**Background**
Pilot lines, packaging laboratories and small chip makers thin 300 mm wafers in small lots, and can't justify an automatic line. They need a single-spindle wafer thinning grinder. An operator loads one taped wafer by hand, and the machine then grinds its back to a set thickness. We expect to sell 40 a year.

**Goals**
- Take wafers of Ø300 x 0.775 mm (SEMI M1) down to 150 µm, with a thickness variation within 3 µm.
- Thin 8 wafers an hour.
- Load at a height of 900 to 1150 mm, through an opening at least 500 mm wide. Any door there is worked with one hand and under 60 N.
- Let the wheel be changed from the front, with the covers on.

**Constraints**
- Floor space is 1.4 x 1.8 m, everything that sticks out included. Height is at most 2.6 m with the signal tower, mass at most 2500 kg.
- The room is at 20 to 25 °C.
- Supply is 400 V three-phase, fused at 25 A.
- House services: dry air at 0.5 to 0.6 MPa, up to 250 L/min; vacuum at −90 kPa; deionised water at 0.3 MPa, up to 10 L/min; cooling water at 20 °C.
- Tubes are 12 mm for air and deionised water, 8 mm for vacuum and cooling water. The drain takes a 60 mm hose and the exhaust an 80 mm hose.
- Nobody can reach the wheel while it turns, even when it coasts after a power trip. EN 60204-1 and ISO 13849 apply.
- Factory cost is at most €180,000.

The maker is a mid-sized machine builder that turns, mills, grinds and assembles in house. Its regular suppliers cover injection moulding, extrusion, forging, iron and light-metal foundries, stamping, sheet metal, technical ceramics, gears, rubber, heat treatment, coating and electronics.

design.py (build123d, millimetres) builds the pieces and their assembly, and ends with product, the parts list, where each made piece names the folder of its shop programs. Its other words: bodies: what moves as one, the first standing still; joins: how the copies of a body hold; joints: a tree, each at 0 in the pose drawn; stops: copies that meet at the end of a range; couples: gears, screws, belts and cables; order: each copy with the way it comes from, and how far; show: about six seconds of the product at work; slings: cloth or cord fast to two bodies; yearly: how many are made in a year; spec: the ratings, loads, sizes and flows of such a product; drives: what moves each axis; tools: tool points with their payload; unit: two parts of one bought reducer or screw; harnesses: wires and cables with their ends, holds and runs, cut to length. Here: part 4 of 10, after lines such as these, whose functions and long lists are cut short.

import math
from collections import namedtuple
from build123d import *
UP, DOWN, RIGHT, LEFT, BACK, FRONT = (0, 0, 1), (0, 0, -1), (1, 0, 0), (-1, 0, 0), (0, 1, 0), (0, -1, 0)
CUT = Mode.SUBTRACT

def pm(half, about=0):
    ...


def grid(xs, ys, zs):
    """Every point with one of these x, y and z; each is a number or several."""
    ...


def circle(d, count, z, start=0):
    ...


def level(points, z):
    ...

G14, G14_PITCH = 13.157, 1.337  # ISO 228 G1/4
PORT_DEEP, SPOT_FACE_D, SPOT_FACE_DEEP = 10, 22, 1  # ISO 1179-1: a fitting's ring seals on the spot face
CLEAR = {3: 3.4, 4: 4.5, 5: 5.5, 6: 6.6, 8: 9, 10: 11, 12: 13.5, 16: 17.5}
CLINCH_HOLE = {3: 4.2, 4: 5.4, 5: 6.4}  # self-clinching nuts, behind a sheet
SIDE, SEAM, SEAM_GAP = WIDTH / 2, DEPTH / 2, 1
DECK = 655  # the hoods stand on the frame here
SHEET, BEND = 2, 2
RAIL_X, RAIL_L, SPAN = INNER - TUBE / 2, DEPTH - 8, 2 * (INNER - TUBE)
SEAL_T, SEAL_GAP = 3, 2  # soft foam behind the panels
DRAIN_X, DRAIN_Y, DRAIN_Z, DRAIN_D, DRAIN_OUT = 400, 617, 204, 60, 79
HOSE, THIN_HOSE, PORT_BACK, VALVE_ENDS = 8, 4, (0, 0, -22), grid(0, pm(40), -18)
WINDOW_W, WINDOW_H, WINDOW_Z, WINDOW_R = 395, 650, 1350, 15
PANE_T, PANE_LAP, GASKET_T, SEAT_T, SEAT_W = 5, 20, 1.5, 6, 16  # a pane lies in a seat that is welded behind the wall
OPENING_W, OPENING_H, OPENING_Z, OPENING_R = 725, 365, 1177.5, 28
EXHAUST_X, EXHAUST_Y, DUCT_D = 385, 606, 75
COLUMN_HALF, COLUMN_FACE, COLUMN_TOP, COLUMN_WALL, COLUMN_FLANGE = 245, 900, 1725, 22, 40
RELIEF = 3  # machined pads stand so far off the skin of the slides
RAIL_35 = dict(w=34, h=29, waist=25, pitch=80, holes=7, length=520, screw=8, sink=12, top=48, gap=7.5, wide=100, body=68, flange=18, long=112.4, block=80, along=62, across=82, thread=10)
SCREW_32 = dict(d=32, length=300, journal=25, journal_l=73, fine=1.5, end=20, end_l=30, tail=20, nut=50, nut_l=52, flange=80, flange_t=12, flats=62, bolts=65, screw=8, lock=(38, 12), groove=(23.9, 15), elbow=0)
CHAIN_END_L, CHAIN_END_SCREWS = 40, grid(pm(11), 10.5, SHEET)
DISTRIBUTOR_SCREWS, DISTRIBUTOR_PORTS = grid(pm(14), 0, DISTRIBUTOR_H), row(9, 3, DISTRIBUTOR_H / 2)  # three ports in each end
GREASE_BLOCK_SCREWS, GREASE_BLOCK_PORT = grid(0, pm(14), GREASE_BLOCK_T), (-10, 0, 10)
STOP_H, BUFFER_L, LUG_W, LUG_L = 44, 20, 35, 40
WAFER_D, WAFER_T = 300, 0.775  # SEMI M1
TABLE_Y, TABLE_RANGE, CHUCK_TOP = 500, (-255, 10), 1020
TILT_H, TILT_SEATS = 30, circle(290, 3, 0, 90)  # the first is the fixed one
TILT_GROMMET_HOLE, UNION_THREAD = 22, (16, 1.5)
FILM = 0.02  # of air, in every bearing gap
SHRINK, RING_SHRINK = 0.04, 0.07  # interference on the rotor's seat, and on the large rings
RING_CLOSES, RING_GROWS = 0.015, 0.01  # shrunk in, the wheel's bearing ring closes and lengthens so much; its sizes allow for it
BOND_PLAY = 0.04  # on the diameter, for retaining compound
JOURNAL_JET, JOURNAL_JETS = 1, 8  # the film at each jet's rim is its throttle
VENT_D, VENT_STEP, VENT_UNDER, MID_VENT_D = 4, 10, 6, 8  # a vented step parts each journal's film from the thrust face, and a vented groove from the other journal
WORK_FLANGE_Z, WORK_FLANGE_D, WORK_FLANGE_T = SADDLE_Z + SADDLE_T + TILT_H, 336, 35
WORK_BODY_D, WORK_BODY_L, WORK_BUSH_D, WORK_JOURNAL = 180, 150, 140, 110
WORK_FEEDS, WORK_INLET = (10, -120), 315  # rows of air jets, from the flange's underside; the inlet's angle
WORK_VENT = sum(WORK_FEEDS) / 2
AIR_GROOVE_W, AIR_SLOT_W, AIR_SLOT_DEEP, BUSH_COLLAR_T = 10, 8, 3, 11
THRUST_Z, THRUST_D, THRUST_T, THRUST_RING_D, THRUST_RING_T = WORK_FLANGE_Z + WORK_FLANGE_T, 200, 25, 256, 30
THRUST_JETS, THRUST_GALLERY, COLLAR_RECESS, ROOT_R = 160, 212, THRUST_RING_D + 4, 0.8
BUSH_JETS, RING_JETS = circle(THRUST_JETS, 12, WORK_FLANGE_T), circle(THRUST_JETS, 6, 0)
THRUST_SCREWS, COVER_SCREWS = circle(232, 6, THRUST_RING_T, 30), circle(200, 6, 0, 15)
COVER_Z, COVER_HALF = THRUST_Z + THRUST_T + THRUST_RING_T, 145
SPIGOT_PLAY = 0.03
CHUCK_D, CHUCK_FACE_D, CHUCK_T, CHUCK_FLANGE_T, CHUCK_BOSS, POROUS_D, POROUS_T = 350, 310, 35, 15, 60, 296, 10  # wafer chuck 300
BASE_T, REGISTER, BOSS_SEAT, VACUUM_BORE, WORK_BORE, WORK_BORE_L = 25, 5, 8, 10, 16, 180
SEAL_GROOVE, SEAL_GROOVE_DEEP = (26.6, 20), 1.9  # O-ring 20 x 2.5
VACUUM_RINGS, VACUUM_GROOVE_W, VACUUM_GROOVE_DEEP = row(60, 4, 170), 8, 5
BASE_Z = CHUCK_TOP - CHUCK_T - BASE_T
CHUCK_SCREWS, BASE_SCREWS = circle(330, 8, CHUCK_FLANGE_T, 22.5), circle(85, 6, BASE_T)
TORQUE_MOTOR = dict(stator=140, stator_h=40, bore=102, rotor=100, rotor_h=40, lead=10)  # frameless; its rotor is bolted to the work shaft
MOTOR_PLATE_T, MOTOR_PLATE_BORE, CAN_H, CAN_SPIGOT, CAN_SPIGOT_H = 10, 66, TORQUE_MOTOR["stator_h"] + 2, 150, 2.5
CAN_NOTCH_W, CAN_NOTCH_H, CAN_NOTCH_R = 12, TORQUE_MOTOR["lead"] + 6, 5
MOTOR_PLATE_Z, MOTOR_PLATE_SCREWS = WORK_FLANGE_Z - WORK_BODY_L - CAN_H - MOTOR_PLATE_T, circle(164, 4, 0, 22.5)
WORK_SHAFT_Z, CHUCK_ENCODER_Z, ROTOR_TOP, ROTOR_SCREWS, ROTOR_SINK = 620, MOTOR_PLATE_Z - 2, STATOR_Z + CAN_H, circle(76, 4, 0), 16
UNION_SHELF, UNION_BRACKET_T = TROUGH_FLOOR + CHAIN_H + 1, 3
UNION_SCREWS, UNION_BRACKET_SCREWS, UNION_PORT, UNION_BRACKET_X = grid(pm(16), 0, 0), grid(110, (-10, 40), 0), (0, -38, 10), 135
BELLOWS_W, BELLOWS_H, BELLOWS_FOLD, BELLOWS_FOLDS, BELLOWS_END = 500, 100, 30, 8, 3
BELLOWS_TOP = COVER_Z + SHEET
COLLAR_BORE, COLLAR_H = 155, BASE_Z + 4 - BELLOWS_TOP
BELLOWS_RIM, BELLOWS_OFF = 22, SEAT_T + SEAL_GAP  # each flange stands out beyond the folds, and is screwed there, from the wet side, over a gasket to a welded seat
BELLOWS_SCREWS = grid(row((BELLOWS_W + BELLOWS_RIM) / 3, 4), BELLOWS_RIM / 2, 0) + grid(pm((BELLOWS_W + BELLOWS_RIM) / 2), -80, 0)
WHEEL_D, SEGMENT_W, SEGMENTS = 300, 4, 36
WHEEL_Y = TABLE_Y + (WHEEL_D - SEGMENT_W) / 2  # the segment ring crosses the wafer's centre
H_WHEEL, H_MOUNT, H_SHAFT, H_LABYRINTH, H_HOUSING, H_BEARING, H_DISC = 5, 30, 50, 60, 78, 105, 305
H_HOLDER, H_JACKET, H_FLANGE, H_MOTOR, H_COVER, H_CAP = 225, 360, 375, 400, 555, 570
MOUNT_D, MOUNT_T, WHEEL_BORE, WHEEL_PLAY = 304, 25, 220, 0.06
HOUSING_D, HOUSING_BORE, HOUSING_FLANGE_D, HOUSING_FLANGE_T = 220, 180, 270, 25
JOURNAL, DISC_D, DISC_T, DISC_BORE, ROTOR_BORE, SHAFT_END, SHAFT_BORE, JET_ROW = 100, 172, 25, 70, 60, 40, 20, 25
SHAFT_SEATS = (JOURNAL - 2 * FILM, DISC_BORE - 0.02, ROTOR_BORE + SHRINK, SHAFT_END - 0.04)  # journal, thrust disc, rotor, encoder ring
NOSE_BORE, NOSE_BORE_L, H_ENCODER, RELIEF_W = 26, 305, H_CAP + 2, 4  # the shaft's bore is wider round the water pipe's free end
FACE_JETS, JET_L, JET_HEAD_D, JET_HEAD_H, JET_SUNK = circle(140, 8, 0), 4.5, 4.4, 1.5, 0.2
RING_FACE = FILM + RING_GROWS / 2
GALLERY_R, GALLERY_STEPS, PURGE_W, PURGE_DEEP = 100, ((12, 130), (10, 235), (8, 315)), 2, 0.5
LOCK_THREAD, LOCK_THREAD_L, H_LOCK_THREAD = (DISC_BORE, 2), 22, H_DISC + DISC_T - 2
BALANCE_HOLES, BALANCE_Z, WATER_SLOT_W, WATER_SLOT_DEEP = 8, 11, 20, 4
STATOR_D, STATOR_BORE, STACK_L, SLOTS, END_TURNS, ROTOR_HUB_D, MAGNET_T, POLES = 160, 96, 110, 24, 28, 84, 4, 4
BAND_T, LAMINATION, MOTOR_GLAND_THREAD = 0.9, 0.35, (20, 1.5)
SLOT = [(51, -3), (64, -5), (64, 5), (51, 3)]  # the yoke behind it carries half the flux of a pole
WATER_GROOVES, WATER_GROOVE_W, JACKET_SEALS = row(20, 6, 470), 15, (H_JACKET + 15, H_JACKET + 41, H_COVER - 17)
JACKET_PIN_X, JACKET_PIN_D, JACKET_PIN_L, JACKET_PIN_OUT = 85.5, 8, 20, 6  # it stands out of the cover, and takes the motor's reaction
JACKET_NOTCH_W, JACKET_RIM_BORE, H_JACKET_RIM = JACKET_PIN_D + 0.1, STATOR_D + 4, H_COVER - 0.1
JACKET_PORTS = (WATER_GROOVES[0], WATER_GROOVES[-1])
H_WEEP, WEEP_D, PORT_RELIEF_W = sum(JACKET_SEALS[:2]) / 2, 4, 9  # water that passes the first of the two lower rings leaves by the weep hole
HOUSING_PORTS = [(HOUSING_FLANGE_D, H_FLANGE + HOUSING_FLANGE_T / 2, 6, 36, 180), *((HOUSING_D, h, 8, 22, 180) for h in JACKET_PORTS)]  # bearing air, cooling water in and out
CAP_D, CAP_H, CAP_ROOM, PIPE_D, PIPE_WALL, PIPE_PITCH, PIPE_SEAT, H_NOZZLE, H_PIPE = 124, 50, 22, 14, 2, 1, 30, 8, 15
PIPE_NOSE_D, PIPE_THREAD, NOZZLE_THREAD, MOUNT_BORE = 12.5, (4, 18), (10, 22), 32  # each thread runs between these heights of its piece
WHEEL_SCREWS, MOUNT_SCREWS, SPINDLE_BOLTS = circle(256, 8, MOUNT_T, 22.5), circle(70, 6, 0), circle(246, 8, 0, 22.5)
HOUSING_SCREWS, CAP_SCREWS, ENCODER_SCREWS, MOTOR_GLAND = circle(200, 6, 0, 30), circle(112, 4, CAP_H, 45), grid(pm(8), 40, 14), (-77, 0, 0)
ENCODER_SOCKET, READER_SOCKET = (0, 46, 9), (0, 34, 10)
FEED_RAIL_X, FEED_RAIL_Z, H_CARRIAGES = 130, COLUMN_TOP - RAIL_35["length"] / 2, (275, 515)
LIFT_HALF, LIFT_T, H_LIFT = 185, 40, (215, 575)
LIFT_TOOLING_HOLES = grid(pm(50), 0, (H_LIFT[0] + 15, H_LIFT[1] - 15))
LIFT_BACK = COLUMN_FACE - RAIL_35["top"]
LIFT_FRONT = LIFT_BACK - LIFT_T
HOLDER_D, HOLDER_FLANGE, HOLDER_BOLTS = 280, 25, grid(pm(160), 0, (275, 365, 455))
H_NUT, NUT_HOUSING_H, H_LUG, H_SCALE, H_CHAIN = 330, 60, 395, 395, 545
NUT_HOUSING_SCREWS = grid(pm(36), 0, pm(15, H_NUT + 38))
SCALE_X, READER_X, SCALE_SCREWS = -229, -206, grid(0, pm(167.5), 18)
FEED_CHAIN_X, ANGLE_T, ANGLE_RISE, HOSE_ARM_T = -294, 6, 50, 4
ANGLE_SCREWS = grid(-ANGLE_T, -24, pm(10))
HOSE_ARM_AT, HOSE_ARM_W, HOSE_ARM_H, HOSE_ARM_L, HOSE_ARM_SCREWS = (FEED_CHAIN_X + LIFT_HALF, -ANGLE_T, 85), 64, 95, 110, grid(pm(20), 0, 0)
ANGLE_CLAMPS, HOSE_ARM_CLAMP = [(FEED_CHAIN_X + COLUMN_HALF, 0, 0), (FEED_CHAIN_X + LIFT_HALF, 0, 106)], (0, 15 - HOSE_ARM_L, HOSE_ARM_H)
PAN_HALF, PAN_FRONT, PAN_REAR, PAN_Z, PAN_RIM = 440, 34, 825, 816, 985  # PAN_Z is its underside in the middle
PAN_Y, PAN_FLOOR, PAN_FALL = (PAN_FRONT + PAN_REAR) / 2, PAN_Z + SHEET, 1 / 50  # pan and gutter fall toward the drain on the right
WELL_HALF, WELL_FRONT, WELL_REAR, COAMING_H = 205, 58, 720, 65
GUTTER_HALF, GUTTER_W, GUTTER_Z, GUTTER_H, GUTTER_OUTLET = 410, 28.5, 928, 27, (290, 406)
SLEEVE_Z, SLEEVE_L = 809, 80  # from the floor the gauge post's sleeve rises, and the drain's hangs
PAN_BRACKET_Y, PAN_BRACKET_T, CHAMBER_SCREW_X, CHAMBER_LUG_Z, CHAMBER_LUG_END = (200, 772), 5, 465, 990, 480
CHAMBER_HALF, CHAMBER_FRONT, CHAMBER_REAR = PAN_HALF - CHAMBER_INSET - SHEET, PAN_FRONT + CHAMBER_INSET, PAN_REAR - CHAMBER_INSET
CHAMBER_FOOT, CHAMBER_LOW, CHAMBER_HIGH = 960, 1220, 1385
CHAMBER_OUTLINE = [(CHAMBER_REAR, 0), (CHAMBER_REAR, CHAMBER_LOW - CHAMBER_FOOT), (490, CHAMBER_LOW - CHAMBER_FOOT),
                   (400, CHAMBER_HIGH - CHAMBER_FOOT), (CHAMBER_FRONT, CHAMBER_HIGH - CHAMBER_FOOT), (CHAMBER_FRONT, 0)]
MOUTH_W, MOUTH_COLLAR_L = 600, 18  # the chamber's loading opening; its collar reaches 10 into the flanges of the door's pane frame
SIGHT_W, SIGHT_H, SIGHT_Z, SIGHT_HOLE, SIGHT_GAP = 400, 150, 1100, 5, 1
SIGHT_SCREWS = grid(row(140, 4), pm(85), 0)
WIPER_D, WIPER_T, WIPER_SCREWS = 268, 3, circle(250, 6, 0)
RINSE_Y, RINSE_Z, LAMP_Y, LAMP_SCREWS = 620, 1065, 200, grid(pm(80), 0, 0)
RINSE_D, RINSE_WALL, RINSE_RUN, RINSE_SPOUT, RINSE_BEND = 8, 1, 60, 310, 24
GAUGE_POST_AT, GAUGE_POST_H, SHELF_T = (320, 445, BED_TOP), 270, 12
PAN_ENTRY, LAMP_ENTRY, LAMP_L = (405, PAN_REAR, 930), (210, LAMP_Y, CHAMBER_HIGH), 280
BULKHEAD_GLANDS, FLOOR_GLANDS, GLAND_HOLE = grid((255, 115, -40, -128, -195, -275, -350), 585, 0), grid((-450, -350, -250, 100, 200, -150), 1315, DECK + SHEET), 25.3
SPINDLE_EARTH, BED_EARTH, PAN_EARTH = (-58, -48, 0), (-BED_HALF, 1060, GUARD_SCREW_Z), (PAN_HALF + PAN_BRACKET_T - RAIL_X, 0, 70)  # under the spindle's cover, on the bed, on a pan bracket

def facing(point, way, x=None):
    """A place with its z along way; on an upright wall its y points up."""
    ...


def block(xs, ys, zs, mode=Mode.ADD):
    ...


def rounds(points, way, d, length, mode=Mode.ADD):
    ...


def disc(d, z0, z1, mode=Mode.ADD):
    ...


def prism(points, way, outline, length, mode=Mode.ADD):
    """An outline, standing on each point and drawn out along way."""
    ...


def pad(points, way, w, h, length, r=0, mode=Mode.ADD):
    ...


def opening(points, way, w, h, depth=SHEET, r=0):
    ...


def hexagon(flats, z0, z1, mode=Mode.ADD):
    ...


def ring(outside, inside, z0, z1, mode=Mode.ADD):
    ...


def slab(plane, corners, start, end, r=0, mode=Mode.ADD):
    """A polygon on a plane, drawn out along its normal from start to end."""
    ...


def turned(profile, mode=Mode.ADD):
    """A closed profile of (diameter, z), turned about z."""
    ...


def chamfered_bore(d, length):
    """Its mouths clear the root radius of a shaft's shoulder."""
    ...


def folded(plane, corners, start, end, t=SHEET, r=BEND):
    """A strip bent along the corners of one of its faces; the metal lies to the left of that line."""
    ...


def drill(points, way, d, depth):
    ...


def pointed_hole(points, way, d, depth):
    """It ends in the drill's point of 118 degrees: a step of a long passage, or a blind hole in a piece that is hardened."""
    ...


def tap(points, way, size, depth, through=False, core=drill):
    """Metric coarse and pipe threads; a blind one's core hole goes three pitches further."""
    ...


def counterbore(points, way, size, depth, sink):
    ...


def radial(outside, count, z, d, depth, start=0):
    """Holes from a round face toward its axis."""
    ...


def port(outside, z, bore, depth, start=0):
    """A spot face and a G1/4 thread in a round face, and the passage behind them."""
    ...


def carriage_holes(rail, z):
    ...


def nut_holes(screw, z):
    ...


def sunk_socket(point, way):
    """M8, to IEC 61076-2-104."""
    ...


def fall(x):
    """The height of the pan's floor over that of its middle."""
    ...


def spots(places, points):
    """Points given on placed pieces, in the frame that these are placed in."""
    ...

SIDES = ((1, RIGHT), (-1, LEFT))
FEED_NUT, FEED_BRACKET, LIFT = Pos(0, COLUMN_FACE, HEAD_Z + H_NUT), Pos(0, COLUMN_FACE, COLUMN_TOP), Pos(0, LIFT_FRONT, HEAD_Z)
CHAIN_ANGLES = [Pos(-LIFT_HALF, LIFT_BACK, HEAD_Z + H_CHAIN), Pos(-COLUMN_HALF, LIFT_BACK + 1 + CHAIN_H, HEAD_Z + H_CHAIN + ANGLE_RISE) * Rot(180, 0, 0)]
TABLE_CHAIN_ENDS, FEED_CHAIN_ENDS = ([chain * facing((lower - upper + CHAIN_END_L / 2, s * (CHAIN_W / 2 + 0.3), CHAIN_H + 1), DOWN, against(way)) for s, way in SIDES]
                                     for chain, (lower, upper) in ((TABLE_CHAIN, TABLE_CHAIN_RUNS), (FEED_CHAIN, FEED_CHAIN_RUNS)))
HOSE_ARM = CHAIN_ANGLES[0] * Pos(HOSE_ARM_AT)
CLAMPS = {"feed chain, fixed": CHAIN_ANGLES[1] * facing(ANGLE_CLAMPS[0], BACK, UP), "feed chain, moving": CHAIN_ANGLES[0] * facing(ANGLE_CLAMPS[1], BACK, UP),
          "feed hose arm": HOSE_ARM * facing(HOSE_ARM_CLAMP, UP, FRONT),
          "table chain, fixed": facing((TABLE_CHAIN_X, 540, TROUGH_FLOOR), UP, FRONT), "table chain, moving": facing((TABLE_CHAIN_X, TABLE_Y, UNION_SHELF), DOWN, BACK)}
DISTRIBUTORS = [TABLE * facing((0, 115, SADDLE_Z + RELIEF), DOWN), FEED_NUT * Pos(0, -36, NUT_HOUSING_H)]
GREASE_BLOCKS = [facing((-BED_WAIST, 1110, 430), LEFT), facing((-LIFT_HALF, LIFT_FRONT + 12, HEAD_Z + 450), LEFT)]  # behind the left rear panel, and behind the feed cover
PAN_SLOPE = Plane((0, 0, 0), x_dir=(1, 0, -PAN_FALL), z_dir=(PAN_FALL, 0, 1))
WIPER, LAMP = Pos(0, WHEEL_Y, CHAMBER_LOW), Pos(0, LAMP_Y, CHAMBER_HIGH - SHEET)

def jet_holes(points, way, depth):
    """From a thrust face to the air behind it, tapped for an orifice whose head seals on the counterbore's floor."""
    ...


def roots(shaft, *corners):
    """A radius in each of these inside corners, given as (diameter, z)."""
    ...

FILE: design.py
def make_work_bush():
    """It slips into the housing and is bonded, so its bore stays as it was lapped. The spacer stands on its lapped thrust face, and clamps the collar on a ground seat."""
    seat, step, bore, outside = WORK_FLANGE_T - BUSH_COLLAR_T, WORK_FLANGE_T - VENT_STEP, WORK_JOURNAL, WORK_BUSH_D - BOND_PLAY
    with BuildPart() as bush:
        turned([(bore, 1 - WORK_BODY_L), (WORK_BUSH_D - 1, 1 - WORK_BODY_L), (outside, 3 - WORK_BODY_L), (outside, seat),
                (THRUST_RING_D, seat), (THRUST_RING_D, WORK_FLANGE_T), (WORK_JOURNAL + 4, WORK_FLANGE_T), (WORK_JOURNAL + 4, step + 1), (bore, step - 1)])
        for z in WORK_FEEDS:
            ring(WORK_BUSH_D + 2, WORK_BUSH_D - 2 * AIR_SLOT_DEEP, *pm(AIR_GROOVE_W / 2, z), CUT)
            radial(WORK_BUSH_D, JOURNAL_JETS, z, 3, 12)
            radial(WORK_BUSH_D, JOURNAL_JETS, z, JOURNAL_JET, 16)
        block((WORK_BUSH_D / 2 - AIR_SLOT_DEEP, WORK_BUSH_D), pm(AIR_SLOT_W / 2), WORK_FEEDS, CUT)
        jet_holes(BUSH_JETS, DOWN, BUSH_COLLAR_T)
        drill(level(THRUST_SCREWS, seat), UP, CLEAR[8], BUSH_COLLAR_T)
        drill([(THRUST_GALLERY / 2, 0, seat)], UP, 4, BUSH_COLLAR_T)
        for d, inner in ((VENT_D + 1, THRUST_D), (VENT_D, WORK_JOURNAL)):
            radial(THRUST_RING_D, 4, WORK_FLANGE_T - VENT_UNDER, d, (THRUST_RING_D - inner) / 2, 45)
        disc(WORK_JOURNAL + 6, *pm(6, WORK_VENT), CUT)
        radial(WORK_BODY_D, 1, WORK_VENT, MID_VENT_D, (WORK_BODY_D - WORK_JOURNAL) / 2, 180)
    return bush.part


def make_work_shaft():
    neck, shoulder, plate, top = (z - WORK_SHAFT_Z for z in (CHUCK_ENCODER_Z, ROTOR_TOP, THRUST_Z, BASE_Z + REGISTER))
    with BuildPart() as shaft:
        disc(SHAFT_END - BOND_PLAY, 0, neck)
        disc(CHUCK_BOSS - SPIGOT_PLAY, neck, shoulder)
        disc(WORK_JOURNAL - 2 * FILM, shoulder, top)
        chamfer(shaft.edges().group_by(Axis.Z)[0] + shaft.edges().group_by(Axis.Z)[-1], 1)
        disc(THRUST_D, plate + FILM, plate + THRUST_T - FILM)
        roots(shaft, (SHAFT_END - BOND_PLAY, neck), (CHUCK_BOSS - SPIGOT_PLAY, shoulder), *((WORK_JOURNAL - 2 * FILM, z) for z in (plate + FILM, plate + THRUST_T - FILM)))
        disc(UNION_THREAD[0] - UNION_THREAD[1], 0, top, CUT)
        disc(UNION_THREAD[0], 0, 15, CUT)
        pointed_hole([(0, 0, top)], DOWN, WORK_BORE, WORK_BORE_L)
        tap(level(BASE_SCREWS, top), DOWN, 8, 18, core=pointed_hole)
        tap(level(ROTOR_SCREWS, shoulder), UP, 6, 14, core=pointed_hole)
    return shaft.part


def make_thrust_spacer():
    with BuildPart() as spacer:
        ring(THRUST_RING_D, THRUST_D + 2, 0, THRUST_T)
        drill(level(THRUST_SCREWS, 0), UP, CLEAR[8], THRUST_T)
        drill([(THRUST_GALLERY / 2, 0, 0)], UP, 4, THRUST_T)
        radial(THRUST_RING_D, 3, THRUST_T / 2, 5, 30, 60)  # vents
    return spacer.part


def make_thrust_ring():
    with BuildPart() as thrust:
        ring(THRUST_RING_D, WORK_JOURNAL + 2, 0, THRUST_RING_T)
        ring(THRUST_GALLERY + 4, THRUST_GALLERY - 4, 0, 3, CUT)
        radial(THRUST_RING_D, 6, 10, 5, 52)
        radial(THRUST_RING_D, 6, 10, 6, 11)  # plugged
        drill(circle(THRUST_GALLERY, 6, 0), UP, 3, 10)
        jet_holes(RING_JETS, UP, 10)
        counterbore(THRUST_SCREWS, DOWN, 8, THRUST_RING_T, 10)
        tap(level(COVER_SCREWS, THRUST_RING_T), DOWN, 5, 12)
    return thrust.part


def make_chuck_base():
    with BuildPart() as base:
        ring(CHUCK_D, VACUUM_BORE, 0, BASE_T)
        disc(WORK_JOURNAL, 0, REGISTER, CUT)
        disc(CHUCK_BOSS, BASE_T - BOSS_SEAT, BASE_T, CUT)
        ring(COLLAR_BORE + 10, COLLAR_BORE - 6, 0, 6, CUT)  # labyrinth over the cover's collar
        ring(CHUCK_D - 6, CHUCK_D - 12, 0, 2, CUT)  # drip groove
        ring(*SEAL_GROOVE, 0, REGISTER + SEAL_GROOVE_DEEP, CUT)
        ring(*SEAL_GROOVE, BASE_T - BOSS_SEAT - SEAL_GROOVE_DEEP, BASE_T, CUT)
        counterbore(BASE_SCREWS, DOWN, 8, BASE_T, 9)
        tap(level(CHUCK_SCREWS, BASE_T), DOWN, 6, 15)
    return base.part


def make_chuck_frame():
    """Dense alumina, so that the wheel dresses its rim and the porous plate as one face."""
    floor = CHUCK_T - POROUS_T
    with BuildPart() as frame:
        turned([(VACUUM_BORE, -7.9), (CHUCK_BOSS - 2, -7.9), (CHUCK_BOSS - SPIGOT_PLAY, -7), (CHUCK_BOSS - SPIGOT_PLAY, 0),
                (CHUCK_D - 2, 0), (CHUCK_D, 1), (CHUCK_D, CHUCK_FLANGE_T - 1), (CHUCK_D - 2, CHUCK_FLANGE_T),
                (CHUCK_FACE_D, CHUCK_FLANGE_T), (CHUCK_FACE_D, CHUCK_T), (POROUS_D + 0.1, CHUCK_T), (POROUS_D + 0.1, floor), (VACUUM_BORE, floor)])
        for d in VACUUM_RINGS:
            ring(d + VACUUM_GROOVE_W, d - VACUUM_GROOVE_W, floor - VACUUM_GROOVE_DEEP, floor, CUT)
        with BuildSketch(Plane.XY.offset(floor)):
            for turn in (0, 90):
                SlotCenterToCenter(VACUUM_RINGS[-1] - 4, VACUUM_GROOVE_W, rotation=turn)
        extrude(amount=-VACUUM_GROOVE_DEEP, mode=CUT)
        drill(CHUCK_SCREWS, DOWN, CLEAR[6], CHUCK_FLANGE_T)
    return frame.part


def make_porous_plate():
    """Alumina with 60% of open pores, 10 to 25 microns wide; its cone of some microns is ground on the machine itself"""
    with BuildPart() as plate:
        disc(POROUS_D, 0, POROUS_T)
    return plate.part


def make_wafer():
    with BuildPart() as wafer:
        with BuildSketch():
            Circle(WAFER_D / 2)
            with Locations((0, -WAFER_D / 2)):
                RegularPolygon(1, 4, mode=CUT)  # notch
        extrude(amount=WAFER_T)
    return wafer.part


def make_chuck_stator():
    """Core and potted winding are one body"""
    with BuildPart() as stator:
        ring(TORQUE_MOTOR["stator"] - BOND_PLAY, TORQUE_MOTOR["bore"], 0, TORQUE_MOTOR["stator_h"])
    return stator.part


def make_chuck_rotor():
    high = TORQUE_MOTOR["rotor_h"]
    with BuildPart() as rotor:
        disc(TORQUE_MOTOR["rotor"], 0, high)
        chamfered_bore(CHUCK_BOSS, high)
        counterbore(ROTOR_SCREWS, UP, 6, high, ROTOR_SINK)
    return rotor.part


def make_stator_can():
    """Its spigot centres the stator under the work housing; the stator's lead slips into the notch."""
    bore, spigot, top = TORQUE_MOTOR["stator"], CAN_SPIGOT - 2 * SPIGOT_PLAY, CAN_H + CAN_SPIGOT_H
    with BuildPart() as can:
        turned([(bore + 2, 0), (WORK_BODY_D, 0), (WORK_BODY_D, CAN_H), (spigot, CAN_H), (spigot, top - 0.5), (spigot - 1, top), (bore + 2, top), (bore, CAN_H), (bore, 1)])
        opening([(0, WORK_BODY_D / 2, 0)], FRONT, CAN_NOTCH_W, 2 * CAN_NOTCH_H, 22, CAN_NOTCH_R)
        drill(MOTOR_PLATE_SCREWS, UP, CLEAR[6], CAN_H)
    return can.part


def make_chuck_motor_plate():
    """It shuts the stator's can, and carries the encoder's head and the union's bracket."""
    with BuildPart() as plate:
        slab(Plane.XY, [(-40, -92), (40, -92), (102, -30), (130, -30), (130, 92), (-40, 92), (-92, 40), (-92, -40)], 0, MOTOR_PLATE_T, 12)
        disc(MOTOR_PLATE_BORE, 0, MOTOR_PLATE_T, CUT)
        drill(MOTOR_PLATE_SCREWS, UP, CLEAR[6], MOTOR_PLATE_T)
        tap(UNION_BRACKET_SCREWS, UP, 6, MOTOR_PLATE_T, through=True)
        tap(level(ENCODER_SCREWS, 0), UP, 3, MOTOR_PLATE_T, through=True)
    return plate.part


def make_union_bracket():
    high = MOTOR_PLATE_Z - UNION_SHELF
    with BuildPart() as bracket:
        folded(Plane.XZ, [(-28, 0), (UNION_BRACKET_X, 0), (UNION_BRACKET_X, high), (98, high)], -75, 30, UNION_BRACKET_T, 4)
        drill(UNION_SCREWS, UP, 6, UNION_BRACKET_T)  # wide, so that the union finds the shaft's axis
        with Locations((0, -TABLE_Y, 0)):
            drill(level(spots(TABLE_CHAIN_ENDS, CHAIN_END_SCREWS) + [tuple(CLAMPS["table chain, moving"].position)], 0), UP, CLINCH_HOLE[5], UNION_BRACKET_T)
        drill(level(UNION_BRACKET_SCREWS, high), DOWN, CLEAR[6], UNION_BRACKET_T)
    return bracket.part


def make_union_body():
    with BuildPart() as body:
        disc(45, 0, 44)
        rounds([UNION_PORT], BACK, 16, 38)
        disc(16.1, 16, 44, CUT)
        disc(8, 7, 16, CUT)
        drill([UNION_PORT], BACK, HOSE - 2, 38)
        drill([UNION_PORT], BACK, HOSE, 12)
        drill(UNION_SCREWS, UP, 5, 10)
    return body.part


def make_union_rotor():
    with BuildPart() as rotor:
        ring(16, 8, -39.9, 12)
        hexagon(22, -10, 0)
        disc(8, -10, 0, CUT)
    return rotor.part


def make_table_cover():
    half = BELLOWS_W / 2
    with BuildPart() as cover:
        folded(Plane.XZ, [(half, -BELLOWS_H), (half, 0), (-half, 0), (-half, -BELLOWS_H)], *pm(COVER_HALF - SEAT_T))
        disc(COLLAR_BORE, -SHEET, 0, CUT)
        drill(COVER_SCREWS, DOWN, CLEAR[5], SHEET)
        drill(TILT_SEATS[1:], DOWN, TILT_GROMMET_HOLE, SHEET)
    return cover.part


def make_tube(d, wall, length):
    with BuildPart() as tube:
        ring(d, d - 2 * wall, 0, length)
    return tube.part


def make_cover_collar():
    return make_tube(COLLAR_BORE + 2 * SHEET, SHEET, COLLAR_H)


def make_bellows(length):
    def pleated(inset):
        step = (length - 2 * BELLOWS_END) / (2 * BELLOWS_FOLDS)
        dents = [(inset + (BELLOWS_FOLD - 5) * (n % 2), BELLOWS_END + n * step) for n in range(2 * BELLOWS_FOLDS + 1)]
        with BuildPart() as body:
            slab(Plane.XZ, [(BELLOWS_W / 2 - d, z) for d, z in dents] + [(d - BELLOWS_W / 2, z) for d, z in dents[::-1]], 0, BELLOWS_H + inset)
            slab(Plane.YZ, [(-d, z) for d, z in dents] + [(-BELLOWS_H - inset, z) for _, z in (dents[-1], dents[0])], *pm(BELLOWS_W), mode=Mode.INTERSECT)
        return body.part

    with BuildPart() as bellows:
        add(pleated(0))
        add(pleated(4), mode=CUT)
    return bellows.part


def bellows_frame(inset, thick):
    """An arch round the bellows' section, which reaches so far into it."""
    pad([(0, (BELLOWS_RIM - BELLOWS_H) / 2, 0)], UP, BELLOWS_W + 2 * BELLOWS_RIM, BELLOWS_H + BELLOWS_RIM, thick, 4)
    opening([(0, -BELLOWS_H, 0)], UP, BELLOWS_W - 2 * inset, 2 * (BELLOWS_H - inset), thick, 4)


def make_bellows_flange():
    with BuildPart() as flange:
        bellows_frame(BELLOWS_FOLD, BELLOWS_END)
        drill(BELLOWS_SCREWS, UP, CLEAR[5], BELLOWS_END)
    return flange.part


def make_bellows_seat():
    with BuildPart() as seat:
        bellows_frame(BELLOWS_FOLD / 2, SEAT_T)
        tap(BELLOWS_SCREWS, UP, 5, SEAT_T, through=True)
    return seat.part


def make_bellows_gasket():
    """Closed-cell EPDM."""
    with BuildPart() as gasket:
        bellows_frame(0, SEAL_T)
        drill(BELLOWS_SCREWS, UP, CLEAR[5], SEAL_T)
    return gasket.part


# ================================================================ Head and wheel spindle
def make_lift_plate():
    with BuildPart() as plate:
        with Locations((0, 0, -H_LIFT[0])):
            block(pm(LIFT_HALF), (RELIEF, LIFT_T - RELIEF), H_LIFT)
            for s, _ in SIDES:
                block((s * (FEED_RAIL_X - 55), s * LIFT_HALF), (0, LIFT_T), H_LIFT)  # for the holder in front and the carriages behind
            pad([(0, LIFT_T, H_NUT + NUT_HOUSING_H / 2)], FRONT, 96, NUT_HOUSING_H + 10, RELIEF, 5)
            drill(LIFT_TOOLING_HOLES, BACK, CLEAR[8], LIFT_T)
            block((LIFT_HALF, LIFT_HALF + LUG_W), (RELIEF, COLUMN_FACE - LIFT_FRONT - 6), pm(LUG_L / 2, H_LUG))  # stop lug
            block((LIFT_HALF, LIFT_HALF + RELIEF), (LIFT_T - RELIEF, COLUMN_FACE - LIFT_FRONT), pm(LUG_L / 2, H_LUG), CUT)  # run-out for the face mill
            seats = [(x + dx, 0, h + dz) for x in pm(FEED_RAIL_X) for h in H_CARRIAGES for dz, dx, _ in carriage_holes(RAIL_35, 0)]
            counterbore(seats, BACK, 10, LIFT_T, 11)
            counterbore(NUT_HOUSING_SCREWS, BACK, 8, LIFT_T, 10)
            tap(HOLDER_BOLTS, BACK, 12, LIFT_T, through=True)
            tap([(-LIFT_HALF, LIFT_T + y, H_CHAIN + z) for _, y, z in ANGLE_SCREWS], RIGHT, 6, 12)
            tap(grid(-LIFT_HALF, LIFT_T / 2, pm(8, H_SCALE)), RIGHT, 5, 12)
            tap(spots([LIFT.inverse() * GREASE_BLOCKS[1]], level(GREASE_BLOCK_SCREWS, 0)), RIGHT, 4, 10)
            tap([(0, LIFT_T / 2, H_LIFT[1])], DOWN, 12, 22)  # for an eye bolt
    return plate.part


def make_nut_housing():
    with BuildPart() as housing:
        block(pm(48), (LIFT_BACK - COLUMN_FACE, 38), (0, NUT_HOUSING_H))
        disc(SCREW_32["nut"], 0, NUT_HOUSING_H, CUT)
        tap(nut_holes(SCREW_32, 0), UP, 8, 16)
        tap(spots([FEED_NUT.inverse() * DISTRIBUTORS[1]], level(DISTRIBUTOR_SCREWS, 0)), DOWN, 4, 10)
        tap([(x, LIFT_BACK - COLUMN_FACE, h - H_NUT) for x, _, h in NUT_HOUSING_SCREWS], BACK, 8, 18)
    return housing.part


def make_reader_bracket():
    """Its origin is on the lift plate's left rear edge."""
    reach, out = COLUMN_FACE - 18 - LIFT_BACK, READER_X + LIFT_HALF
    with BuildPart() as bracket:
        slab(Plane.XY, [(0, -30), (0, reach), (out - 8, reach), (out - 8, reach - 8), (-10, reach - 8), (-10, -30)], -28, 28)
        drill(grid(0, -LIFT_T / 2, pm(8)), LEFT, CLEAR[5], 10)
        drill(grid(out, reach, pm(20)), FRONT, CLEAR[4], 8)
    return bracket.part


def make_scale():
    with BuildPart() as scale_bar:
        pad([(0, 0, 0)], UP, 28, 358, 18, 2)
        drill(SCALE_SCREWS, DOWN, CLEAR[4], 18)
    return scale_bar.part


def make_scale_reader():
    with BuildPart() as reader:
        block(pm(8), pm(28), (1, 18))
        drill(grid(0, pm(20), 18), DOWN, 4, 12)
        block(pm(8), (28, READER_SOCKET[1]), (1, 18))
        sunk_socket(READER_SOCKET, BACK)
    return reader.part


def make_chain_angle():
    """One shape serves both ends of the feed chain."""
    with BuildPart() as angle:
        folded(Plane.XY, [(0, -38), (0, 0), (-168, 0)], -20, 120, ANGLE_T, ANGLE_T)
        drill(ANGLE_SCREWS, RIGHT, CLEAR[6], ANGLE_T)
        tap(ANGLE_CLAMPS, FRONT, 5, ANGLE_T, through=True)
        tap(grid(pm(15, FEED_CHAIN_X + COLUMN_HALF), 0, ANGLE_RISE), FRONT, 6, ANGLE_T, through=True)
        with Locations(CHAIN_ANGLES[0].inverse()):
            tap(spots(FEED_CHAIN_ENDS, level(CHAIN_END_SCREWS, -ANGLE_T)) + spots([HOSE_ARM], HOSE_ARM_SCREWS), BACK, 5, ANGLE_T, through=True)
    return angle.part


def make_hose_arm():
    """Carries the spindle's hoses and motor cable from the feed chain toward their ports; it slants under their bend."""
    slant = 65
    with BuildPart() as arm:
        folded(Plane.YZ, [(0, -15), (0, HOSE_ARM_H - slant), (-slant, HOSE_ARM_H), (-HOSE_ARM_L, HOSE_ARM_H)], *pm(HOSE_ARM_W / 2), HOSE_ARM_T, HOSE_ARM_T)
        drill(HOSE_ARM_SCREWS, FRONT, CLEAR[5], HOSE_ARM_T)
        tap([HOSE_ARM_CLAMP], DOWN, 5, HOSE_ARM_T, through=True)
    return arm.part


def make_spindle_holder():
    high, back, r = H_FLANGE - H_HOLDER, LIFT_FRONT - WHEEL_Y, HOLDER_D / 2
    web = back - HOLDER_FLANGE
    with BuildPart() as holder:
        disc(HOLDER_D, 0, high)
        block(pm(r), (0, back), (0, high))
        pad([(0, back, 130)], FRONT, 2 * LIFT_HALF, 260, HOLDER_FLANGE, 10)
        for x in (-r, r - 20):
            slab(Plane.YZ, [(75, high), (web, high), (web, 255)], x, x + 20)  # gussets
        disc(HOUSING_D, 0, high, CUT)
        drill(grid(pm(101), 118, 0), UP, 36, high)  # cored corners
        turned([(0, high - 3), (HOUSING_D, high - 3), (HOUSING_D + 3, high), (0, high)], CUT)
        tap(level(SPINDLE_BOLTS, high), DOWN, 10, 24)
        drill([(x, back, h - H_HOLDER) for x, _, h in HOLDER_BOLTS], FRONT, CLEAR[12], HOLDER_FLANGE)
    return holder.part


def make_spindle_housing():
    outside, collar = HOUSING_D - 0.04, H_FLANGE + HOUSING_FLANGE_T
    with BuildPart() as housing:
        with Locations((0, 0, -H_HOUSING)):
            turned([(HOUSING_BORE, H_HOUSING), (outside, H_HOUSING), (outside, H_FLANGE), (HOUSING_FLANGE_D, H_FLANGE), (HOUSING_FLANGE_D, collar), (outside, collar),
                    (outside, H_COVER), (HOUSING_BORE + 2, H_COVER), (HOUSING_BORE, H_COVER - 3), (HOUSING_BORE, H_JACKET), (HOUSING_BORE - 4, H_JACKET),
                    (HOUSING_BORE - 4, H_DISC - VENT_STEP), (HOUSING_BORE, H_DISC - VENT_STEP)])
            for sizes in HOUSING_PORTS:
                port(*sizes)
            # Bearing air: in at the flange, down the wall, and round the bearing ring at both rows of jets
            for d, depth in GALLERY_STEPS:
                pointed_hole([(-GALLERY_R, 0, H_HOUSING)], UP, d, depth)
            for h in (H_BEARING + JET_ROW, H_DISC - JET_ROW):
                disc(HOUSING_BORE + 16, *pm(5, h), CUT)
            radial(HOUSING_D, 1, (H_BEARING + H_DISC) / 2, MID_VENT_D, 22)  # vent
            for h in (H_WEEP, *JACKET_PORTS):  # ramped reliefs: the jacket's O-rings pass each cross hole without touching its edge
                turned([(0, h - WATER_GROOVE_W / 2), (HOUSING_BORE, h - WATER_GROOVE_W / 2), *((HOUSING_BORE + 2, z) for z in pm(PORT_RELIEF_W / 2, h)),
                        (HOUSING_BORE, h + WATER_GROOVE_W / 2), (0, h + WATER_GROOVE_W / 2)], CUT)
            radial(HOUSING_FLANGE_D, 1, H_WEEP, WEEP_D, 46)
            drill(level(SPINDLE_BOLTS, collar), DOWN, CLEAR[10], HOUSING_FLANGE_T)
            tap(level(HOUSING_SCREWS, H_HOUSING), UP, 6, 14)
            tap(level(HOUSING_SCREWS, H_COVER), DOWN, 6, 14)
    return housing.part


def make_bearing_ring():
    """Of the shaft's steel, so that the thrust films stay as they are when both warm up; a carbon coat lets it bear a touch."""
    length, outside, bore = H_DISC - H_BEARING, HOUSING_BORE + RING_SHRINK, JOURNAL + RING_CLOSES
    lower = [(bore, VENT_STEP + 1), (JOURNAL + 4, VENT_STEP - 1), (JOURNAL + 4, RING_FACE), (DISC_D, RING_FACE), (DISC_D, VENT_STEP), (outside - 1, VENT_STEP), (outside, VENT_STEP + 1)]
    with BuildPart() as bearing:
        turned(lower + [(d, length - z) for d, z in lower[::-1]])
        for end, s in ((0, 1), (length, -1)):
            with PolarLocations(HOUSING_BORE / 2, JOURNAL_JETS), Locations(facing((0, 0, end + s * JET_ROW), LEFT)):
                turned([(0, -1), (3, -1), (3, 33), (0, 33.9)], CUT)  # feed holes
            radial(HOUSING_BORE + 1, JOURNAL_JETS, end + s * JET_ROW, JOURNAL_JET, 42)
            jet_holes(level(FACE_JETS, end), (0, 0, s), JET_ROW)
            radial(DISC_D, 4, end + s * VENT_UNDER, VENT_D, (DISC_D - JOURNAL) / 2, 180 / JOURNAL_JETS)
        disc(JOURNAL + 6, *pm(6, length / 2), CUT)
        radial(HOUSING_BORE + 1, 1, length / 2, MID_VENT_D, 40)
    return bearing.part


def make_thrust_jet():
    with BuildPart() as jet:
        turned([(0.2, 0), (JET_HEAD_D, 0), (JET_HEAD_D, -JET_HEAD_H), (3, -JET_HEAD_H), (3, -JET_L), (1.5, -JET_L), (1.5, -1.2), (0.2, -1.2)])
        opening([(0, 0, 0)], DOWN, JET_HEAD_D + 1, 0.5, 0.6)  # slot for the driver
    return jet.part

def make_wheel_shaft():
    journal, seat, rotor, end = SHAFT_SEATS
    under, thread, neck = H_BEARING - DISC_T, H_LOCK_THREAD, H_LOCK_THREAD + LOCK_THREAD_L
    with BuildPart() as shaft:
        with Locations((0, 0, -H_SHAFT)):
            turned([(SHAFT_BORE, H_SHAFT), (journal - 2, H_SHAFT), (journal, H_SHAFT + 1), (journal, under), (DISC_D, under), (DISC_D, H_BEARING), (journal, H_BEARING),
                    (journal, H_DISC), (seat, H_DISC), (seat, thread - RELIEF_W), (66, thread - RELIEF_W), (66, thread), (DISC_BORE, thread), (DISC_BORE, neck - 2), (66, neck),
                    (66, H_MOTOR), (rotor, H_MOTOR), (rotor, H_MOTOR + STACK_L), (44, H_MOTOR + STACK_L + 8), (44, H_ENCODER), (end, H_ENCODER), (end, H_CAP + 14),
                    (SHAFT_END - 2, H_CAP + 16), (SHAFT_BORE, H_CAP + 16)])
        shoulders = [(journal, under), (journal, H_BEARING), (seat, H_DISC), (66, thread - RELIEF_W), (66, thread), (rotor, H_MOTOR), (end, H_ENCODER)]
        roots(shaft, *((d, h - H_SHAFT) for d, h in shoulders))
        pointed_hole([(0, 0, 0)], UP, NOSE_BORE, NOSE_BORE_L)
        tap(MOUNT_SCREWS, UP, 10, 20, core=pointed_hole)
    return shaft.part


def make_thrust_disc():
    """The shaft's upper flange, under a lock nut M70 x 2 so that the bearing ring goes on"""
    with BuildPart() as flange:
        ring(DISC_D, DISC_BORE, 0, DISC_T)
        chamfer(flange.edges().filter_by(GeomType.CIRCLE), 1)
    return flange.part


def make_labyrinth_cap():
    high = H_HOUSING - H_LABYRINTH
    with BuildPart() as cap:
        turned([(JOURNAL + 1, 0), (HOUSING_D - 6, 0), (HOUSING_D - 0.2, 5), (HOUSING_D - 0.2, high), (JOURNAL + 1, high)])
        for z in (3, 10):
            disc(JOURNAL + 9, z, z + 4, CUT)
        block((-GALLERY_R - 1, 0), pm(PURGE_W / 2), (high - PURGE_DEEP, high), CUT)  # purge air from the housing's gallery
        counterbore(HOUSING_SCREWS, UP, 6, high, 8)
    return cap.part


def make_water_jacket():
    """The notch in its rim takes the cover's pin, which keeps the stator from turning and the water passages opposite the ports."""
    with BuildPart() as jacket:
        with Locations((0, 0, -H_JACKET)):
            turned([(STATOR_D - 6, H_JACKET), (HOUSING_BORE - 0.1, H_JACKET), (HOUSING_BORE - 0.1, H_JACKET_RIM), (JACKET_RIM_BORE, H_JACKET_RIM), (JACKET_RIM_BORE, H_COVER - 20),
                    (STATOR_D, H_COVER - 24), (STATOR_D, H_MOTOR), (STATOR_D - 6, H_MOTOR)])
            for h in WATER_GROOVES:
                ring(HOUSING_BORE, HOUSING_BORE - 9, *pm(WATER_GROOVE_W / 2, h), CUT)
            for k, pair in enumerate(zip(WATER_GROOVES, WATER_GROOVES[1:])):  # the water climbs at alternate sides
                with Locations(Rot(0, 0, 180 * k)):
                    block((HOUSING_BORE / 2 - WATER_SLOT_DEEP, HOUSING_BORE), pm(WATER_SLOT_W / 2), pair, CUT)
            for h in JACKET_SEALS:
                ring(HOUSING_BORE, 175, *pm(2, h), CUT)  # O-rings 175 x 3
            opening([(STATOR_D / 2, 0, H_COVER)], RIGHT, JACKET_NOTCH_W, 2 * JACKET_PIN_OUT + JACKET_PIN_D, (HOUSING_BORE - STATOR_D) / 2, JACKET_PIN_D / 2)
    return jacket.part


def stator_slots():
    with BuildSketch() as slots:
        with PolarLocations(0, SLOTS):
            Polygon(*SLOT, align=None)
    return slots.sketch


def make_stator_core():
    with BuildPart() as core:
        with BuildSketch():
            Circle((STATOR_D + RING_SHRINK) / 2)
            Circle(STATOR_BORE / 2, mode=CUT)
            add(stator_slots(), mode=CUT)
            with PolarLocations(STATOR_BORE / 2, SLOTS):
                Rectangle(8, 2.5, mode=CUT)
        extrude(amount=STACK_L)
    return core.part


def make_stator_winding():
    """Its coils, slot liners and laced end turns are one body"""
    with BuildPart() as winding:
        prism([(0, 0, -2)], UP, stator_slots(), STACK_L + 4)
        ring(148, 100, -END_TURNS, -2)
        ring(148, 100, STACK_L + 2, STACK_L + END_TURNS)
    return winding.part


def make_rotor_hub():
    with BuildPart() as hub:
        ring(ROTOR_HUB_D, ROTOR_BORE, 0, STACK_L)
        chamfer(hub.edges().filter_by(GeomType.CIRCLE), 1)
    return hub.part


def make_rotor_magnet():
    with BuildPart() as magnet:
        with BuildSketch(Plane.XZ):
            with Locations((ROTOR_HUB_D / 2, 0)):
                Rectangle(MAGNET_T, STACK_L, align=(Align.MIN, Align.MIN))
        revolve(axis=Axis.Z, revolution_arc=300 / POLES)
    return magnet.part


def make_rotor_band():
    return make_tube(ROTOR_HUB_D + 2 * MAGNET_T + 2, BAND_T, STACK_L)


def make_spindle_cover():
    high = H_CAP - H_COVER
    with BuildPart() as cover:
        ring(HOUSING_D, 46, 0, high)
        counterbore(level(HOUSING_SCREWS, high), DOWN, 6, high, 6.5)
        tap(level(CAP_SCREWS, high), DOWN, 5, high, through=True)
        tap(level(ENCODER_SCREWS, high), DOWN, 3, 8)
        drill([MOTOR_GLAND], UP, MOTOR_GLAND_THREAD[0], high)
        drill([(JACKET_PIN_X, 0, 0)], UP, JACKET_PIN_D, high)
        tap([SPINDLE_EARTH], UP, 5, 10)
        tap(grid(0, pm(78), high), DOWN, 8, high, through=True)  # for eye bolts
    return cover.part


def make_encoder_ring():
    with BuildPart() as encoder:
        disc(64, 0, 10)
        chamfered_bore(SHAFT_END, 10)
    return encoder.part


def make_encoder_head():
    with BuildPart() as head:
        block(pm(12), (32.3, ENCODER_SOCKET[1]), (0, 14))
        drill(ENCODER_SCREWS, DOWN, CLEAR[3], 14)
        sunk_socket(ENCODER_SOCKET, BACK)
    return head.part


def make_water_cap():
    with BuildPart() as cap:
        disc(CAP_D, 0, CAP_H)
        chamfer(cap.edges().group_by(Axis.Z)[-1], 1)
        disc(100, 0, CAP_ROOM, CUT)
        disc(PIPE_D + 0.1, CAP_ROOM, PIPE_SEAT, CUT)
        disc(PIPE_D - 2 * PIPE_WALL, PIPE_SEAT, CAP_H, CUT)
        tap([(0, 0, CAP_H)], DOWN, G14, PORT_DEEP)
        radial(CAP_D, 1, ENCODER_SOCKET[2], 13, 14, 90)  # for the encoder's plug; the motor's air leaves round it
        drill(CAP_SCREWS, DOWN, CLEAR[5], CAP_H)
    return cap.part


def make_water_pipe():
    """M14 x 1 at its lower end; the nozzle is tightened against the plain nose."""
    bore, length, nose = PIPE_D - 2 * PIPE_WALL, H_CAP + PIPE_SEAT - H_PIPE, PIPE_THREAD[0]
    with BuildPart() as pipe:
        turned([(bore, 0), (PIPE_NOSE_D, 0), (PIPE_NOSE_D, nose - 1), (PIPE_D, nose), (PIPE_D, length), (bore, length)])
    return pipe.part


def make_wheel_nozzle():
    top = NOZZLE_THREAD[1]
    with BuildPart() as nozzle:
        turned([(0, 0), (60, 0), (60, 10), (22, 16), (22, top), (0, top)])
        disc(PIPE_D, *NOZZLE_THREAD, CUT)
        disc(PIPE_D - PIPE_PITCH, H_PIPE - H_NOZZLE, top, CUT)  # seat for the pipe's nose
        disc(PIPE_D - 2 * PIPE_WALL, 2, top, CUT)
        radial(60, 6, 4, 2.5, 26.5)
    return nozzle.part


def make_wheel_mount():
    with BuildPart() as mount:
        turned([(MOUNT_BORE, -4), (WHEEL_BORE - 2, -4), (WHEEL_BORE - WHEEL_PLAY, -3), (WHEEL_BORE - WHEEL_PLAY, 0), (MOUNT_D, 0), (MOUNT_D, MOUNT_T - 2), (MOUNT_D - 4, MOUNT_T),
                (JOURNAL, MOUNT_T), (JOURNAL, MOUNT_T - REGISTER), (MOUNT_BORE, MOUNT_T - REGISTER)])
        counterbore(WHEEL_SCREWS, DOWN, 8, MOUNT_T, 9)
        counterbore(level(MOUNT_SCREWS, -4), UP, 10, MOUNT_T, 11)
        with PolarLocations(MOUNT_D / 2, BALANCE_HOLES):
            tap([(0, 0, BALANCE_Z)], LEFT, 6, 16)  # for the screws that trim the balance with each new wheel
    return mount.part


def make_wheel_ring():
    high = H_MOUNT - H_WHEEL
    with BuildPart() as wheel:
        turned([(280, 0), (MOUNT_D, 0), (MOUNT_D, high), (WHEEL_BORE, high), (WHEEL_BORE, 12), (236, 3)])  # the cone leads the water to the segments
        ring(WHEEL_D + 0.1, WHEEL_D - 2 * SEGMENT_W - 0.1, 0, 2, CUT)
        tap(level(WHEEL_SCREWS, high), DOWN, 8, 16)
    return wheel.part


def make_wheel_segments():
    """The segments and the resin that fills the wheel's groove between them are one body"""
    with BuildSketch(Plane.XZ) as section, Locations((WHEEL_D / 2, 0)):
        Rectangle(SEGMENT_W, H_WHEEL, align=(Align.MAX, Align.MIN))
    segment = revolve(section.sketch, Axis.Z, 0.8 * 360 / SEGMENTS)
    with BuildPart() as segments:
        ring(WHEEL_D, WHEEL_D - 2 * SEGMENT_W, H_WHEEL, H_WHEEL + 2)
        with PolarLocations(0, SEGMENTS):
            add(segment)
    return segments.part


# ================================================================ Wet chamber, drain and gauge
def trough_line(half, high):
    return [(-half, high), (-half, fall(-half)), (half, fall(half)), (half, high)]


def trough_end(half, high):
    """A plate that is welded tight across a folded trough's end."""
    slab(Plane.XZ, trough_line(half, high), -SHEET, 0, SHEET)


def make_pan():
    with BuildPart() as pan:
        folded(Plane.XZ, trough_line(PAN_HALF, PAN_RIM - PAN_Z), *pm(PAN_Y - PAN_FRONT - SHEET))
        with Locations(PAN_SLOPE.location * Pos(0, -PAN_Y)):
            block(pm(WELL_HALF), (WELL_FRONT, WELL_REAR), (0, SHEET), CUT)
            drill(level([(DRAIN_X, DRAIN_Y), GAUGE_POST_AT], 0), UP, DRAIN_D + 0.3, SHEET)
    return pan.part


def make_pan_front():
    left, right = GUTTER_OUTLET
    with BuildPart() as plate:
        trough_end(PAN_HALF, PAN_RIM - PAN_Z)
        with Locations((0, 0, GUTTER_Z + SHEET - PAN_Z)):  # flush with the floor at the gutter's low end
            slab(Plane.XZ, [(left, fall(left)), (right, fall(right)), (right, 15), (left, 15)], -SHEET, 0, SHEET, CUT)
    return plate.part


def make_pan_back():
    with BuildPart() as plate:
        trough_end(PAN_HALF, PAN_RIM - PAN_Z)
        with Locations((0, SHEET - PAN_REAR, -PAN_Z)):
            drill([PAN_ENTRY], FRONT, GLAND_HOLE, SHEET)
    return plate.part


def make_coaming(s):
    """The right (s = 1) or left (s = -1) half of the wall round the table's well; its lower edge follows the pan's floor."""
    x, front = s * (WELL_HALF + SHEET), WELL_FRONT - SHEET - WELL_REAR
    with BuildPart() as coaming:
        folded(Plane.XY, [(0, front), (x, front), (x, 0)][::s], fall(PAN_HALF), COAMING_H)
        split(bisect_by=PAN_SLOPE)
    return coaming.part


def make_right_coaming():
    return make_coaming(1)


def make_left_coaming():
    return make_coaming(-1)


def make_dam():
    with BuildPart() as dam:
        with Locations((0, PAN_FLOOR - BELLOWS_TOP)):
            slab(Plane.XY, trough_line(BELLOWS_W / 2, BELLOWS_TOP - PAN_FLOOR), -SHEET, 0)
    return dam.part


def make_drip_gutter():
    """Takes what runs off the loading door back into the pan; its ends are folded up, and its lip and the pan's front are its sides."""
    with BuildPart() as gutter:
        folded(Plane.XZ, trough_line(GUTTER_HALF, GUTTER_H), 0, GUTTER_W)
    return gutter.part


def make_gutter_lip():
    with BuildPart() as lip:
        trough_end(GUTTER_HALF, GUTTER_H)
    return lip.part


def make_pan_sleeve():
    return make_tube(DRAIN_D, SHEET, SLEEVE_L)


def make_pan_bracket():
    """It stands on the top rail; the pan is welded to its back, and the chamber's lug is screwed on its top."""
    back, rise = PAN_HALF - RAIL_X, CHAMBER_LUG_Z - DECK
    with BuildPart() as bracket:
        folded(Plane.XZ, [(CHAMBER_LUG_END - RAIL_X, rise), (back, rise), (back, 0), (20, 0)], -25, 25, PAN_BRACKET_T, 7)
        drill([(0, 0, 0)], UP, CLEAR[8], PAN_BRACKET_T)
        tap([PAN_EARTH], LEFT, 5, PAN_BRACKET_T, through=True)
        tap([(CHAMBER_SCREW_X - RAIL_X, 0, rise)], DOWN, 6, PAN_BRACKET_T, through=True)
    return bracket.part


def make_chamber_lug():
    """Its wide hole takes up what the two weldments stray."""
    with BuildPart() as lug:
        block((CHAMBER_HALF + SHEET - CHAMBER_SCREW_X, CHAMBER_LUG_END - CHAMBER_SCREW_X), pm(20), (0, PAN_BRACKET_T))
        fillet(lug.edges().filter_by(Axis.Z).group_by(Axis.X)[-1], 5)
        disc(10, 0, PAN_BRACKET_T, CUT)
    return lug.part


def make_mouth_collar():
    half, high = MOUTH_W / 2 + SHEET, OPENING_Z + OPENING_H / 2 - PAN_RIM
    with BuildPart() as collar:
        folded(Plane.XZ, [(half, 0), (half, high), (-half, high), (-half, 0)], 0, MOUTH_COLLAR_L)
    return collar.part


def make_chamber_roof():
    with BuildPart() as roof:
        folded(Plane.YZ, CHAMBER_OUTLINE, *pm(CHAMBER_HALF))
        with Locations((0, 0, -CHAMBER_FOOT)):
            opening([(0, CHAMBER_FRONT, OPENING_Z)], BACK, MOUTH_W, OPENING_H, r=OPENING_R)
            drill([(0, WHEEL_Y, CHAMBER_LOW)], DOWN, HOUSING_D + 8, SHEET)
            drill([(EXHAUST_X, EXHAUST_Y, CHAMBER_LOW)], DOWN, DUCT_D - 6, SHEET)
            drill(spots([WIPER], WIPER_SCREWS), DOWN, CLINCH_HOLE[4], SHEET)
            drill(spots([LAMP], LAMP_SCREWS), UP, CLEAR[5], SHEET)
            drill([LAMP_ENTRY], DOWN, 12.3, SHEET)
    return roof.part


def make_right_chamber_side():
    with BuildPart() as side:
        slab(Plane.YZ, CHAMBER_OUTLINE, 0, SHEET, SHEET + BEND)
        with Locations((0, 0, -CHAMBER_FOOT)):
            opening([(0, SEAM / 2, SIGHT_Z)], RIGHT, SIGHT_W, SIGHT_H, r=WINDOW_R)
            drill([(0, SEAM / 2 + y, SIGHT_Z + z) for y, z, _ in SIGHT_SCREWS], RIGHT, CLINCH_HOLE[4], SHEET)
    return side.part


def make_left_chamber_side():
    with BuildPart() as side:
        add(make_right_chamber_side())
        drill([(0, RINSE_Y, RINSE_Z - CHAMBER_FOOT)], RIGHT, RINSE_D + 0.1, SHEET)
    return side.part
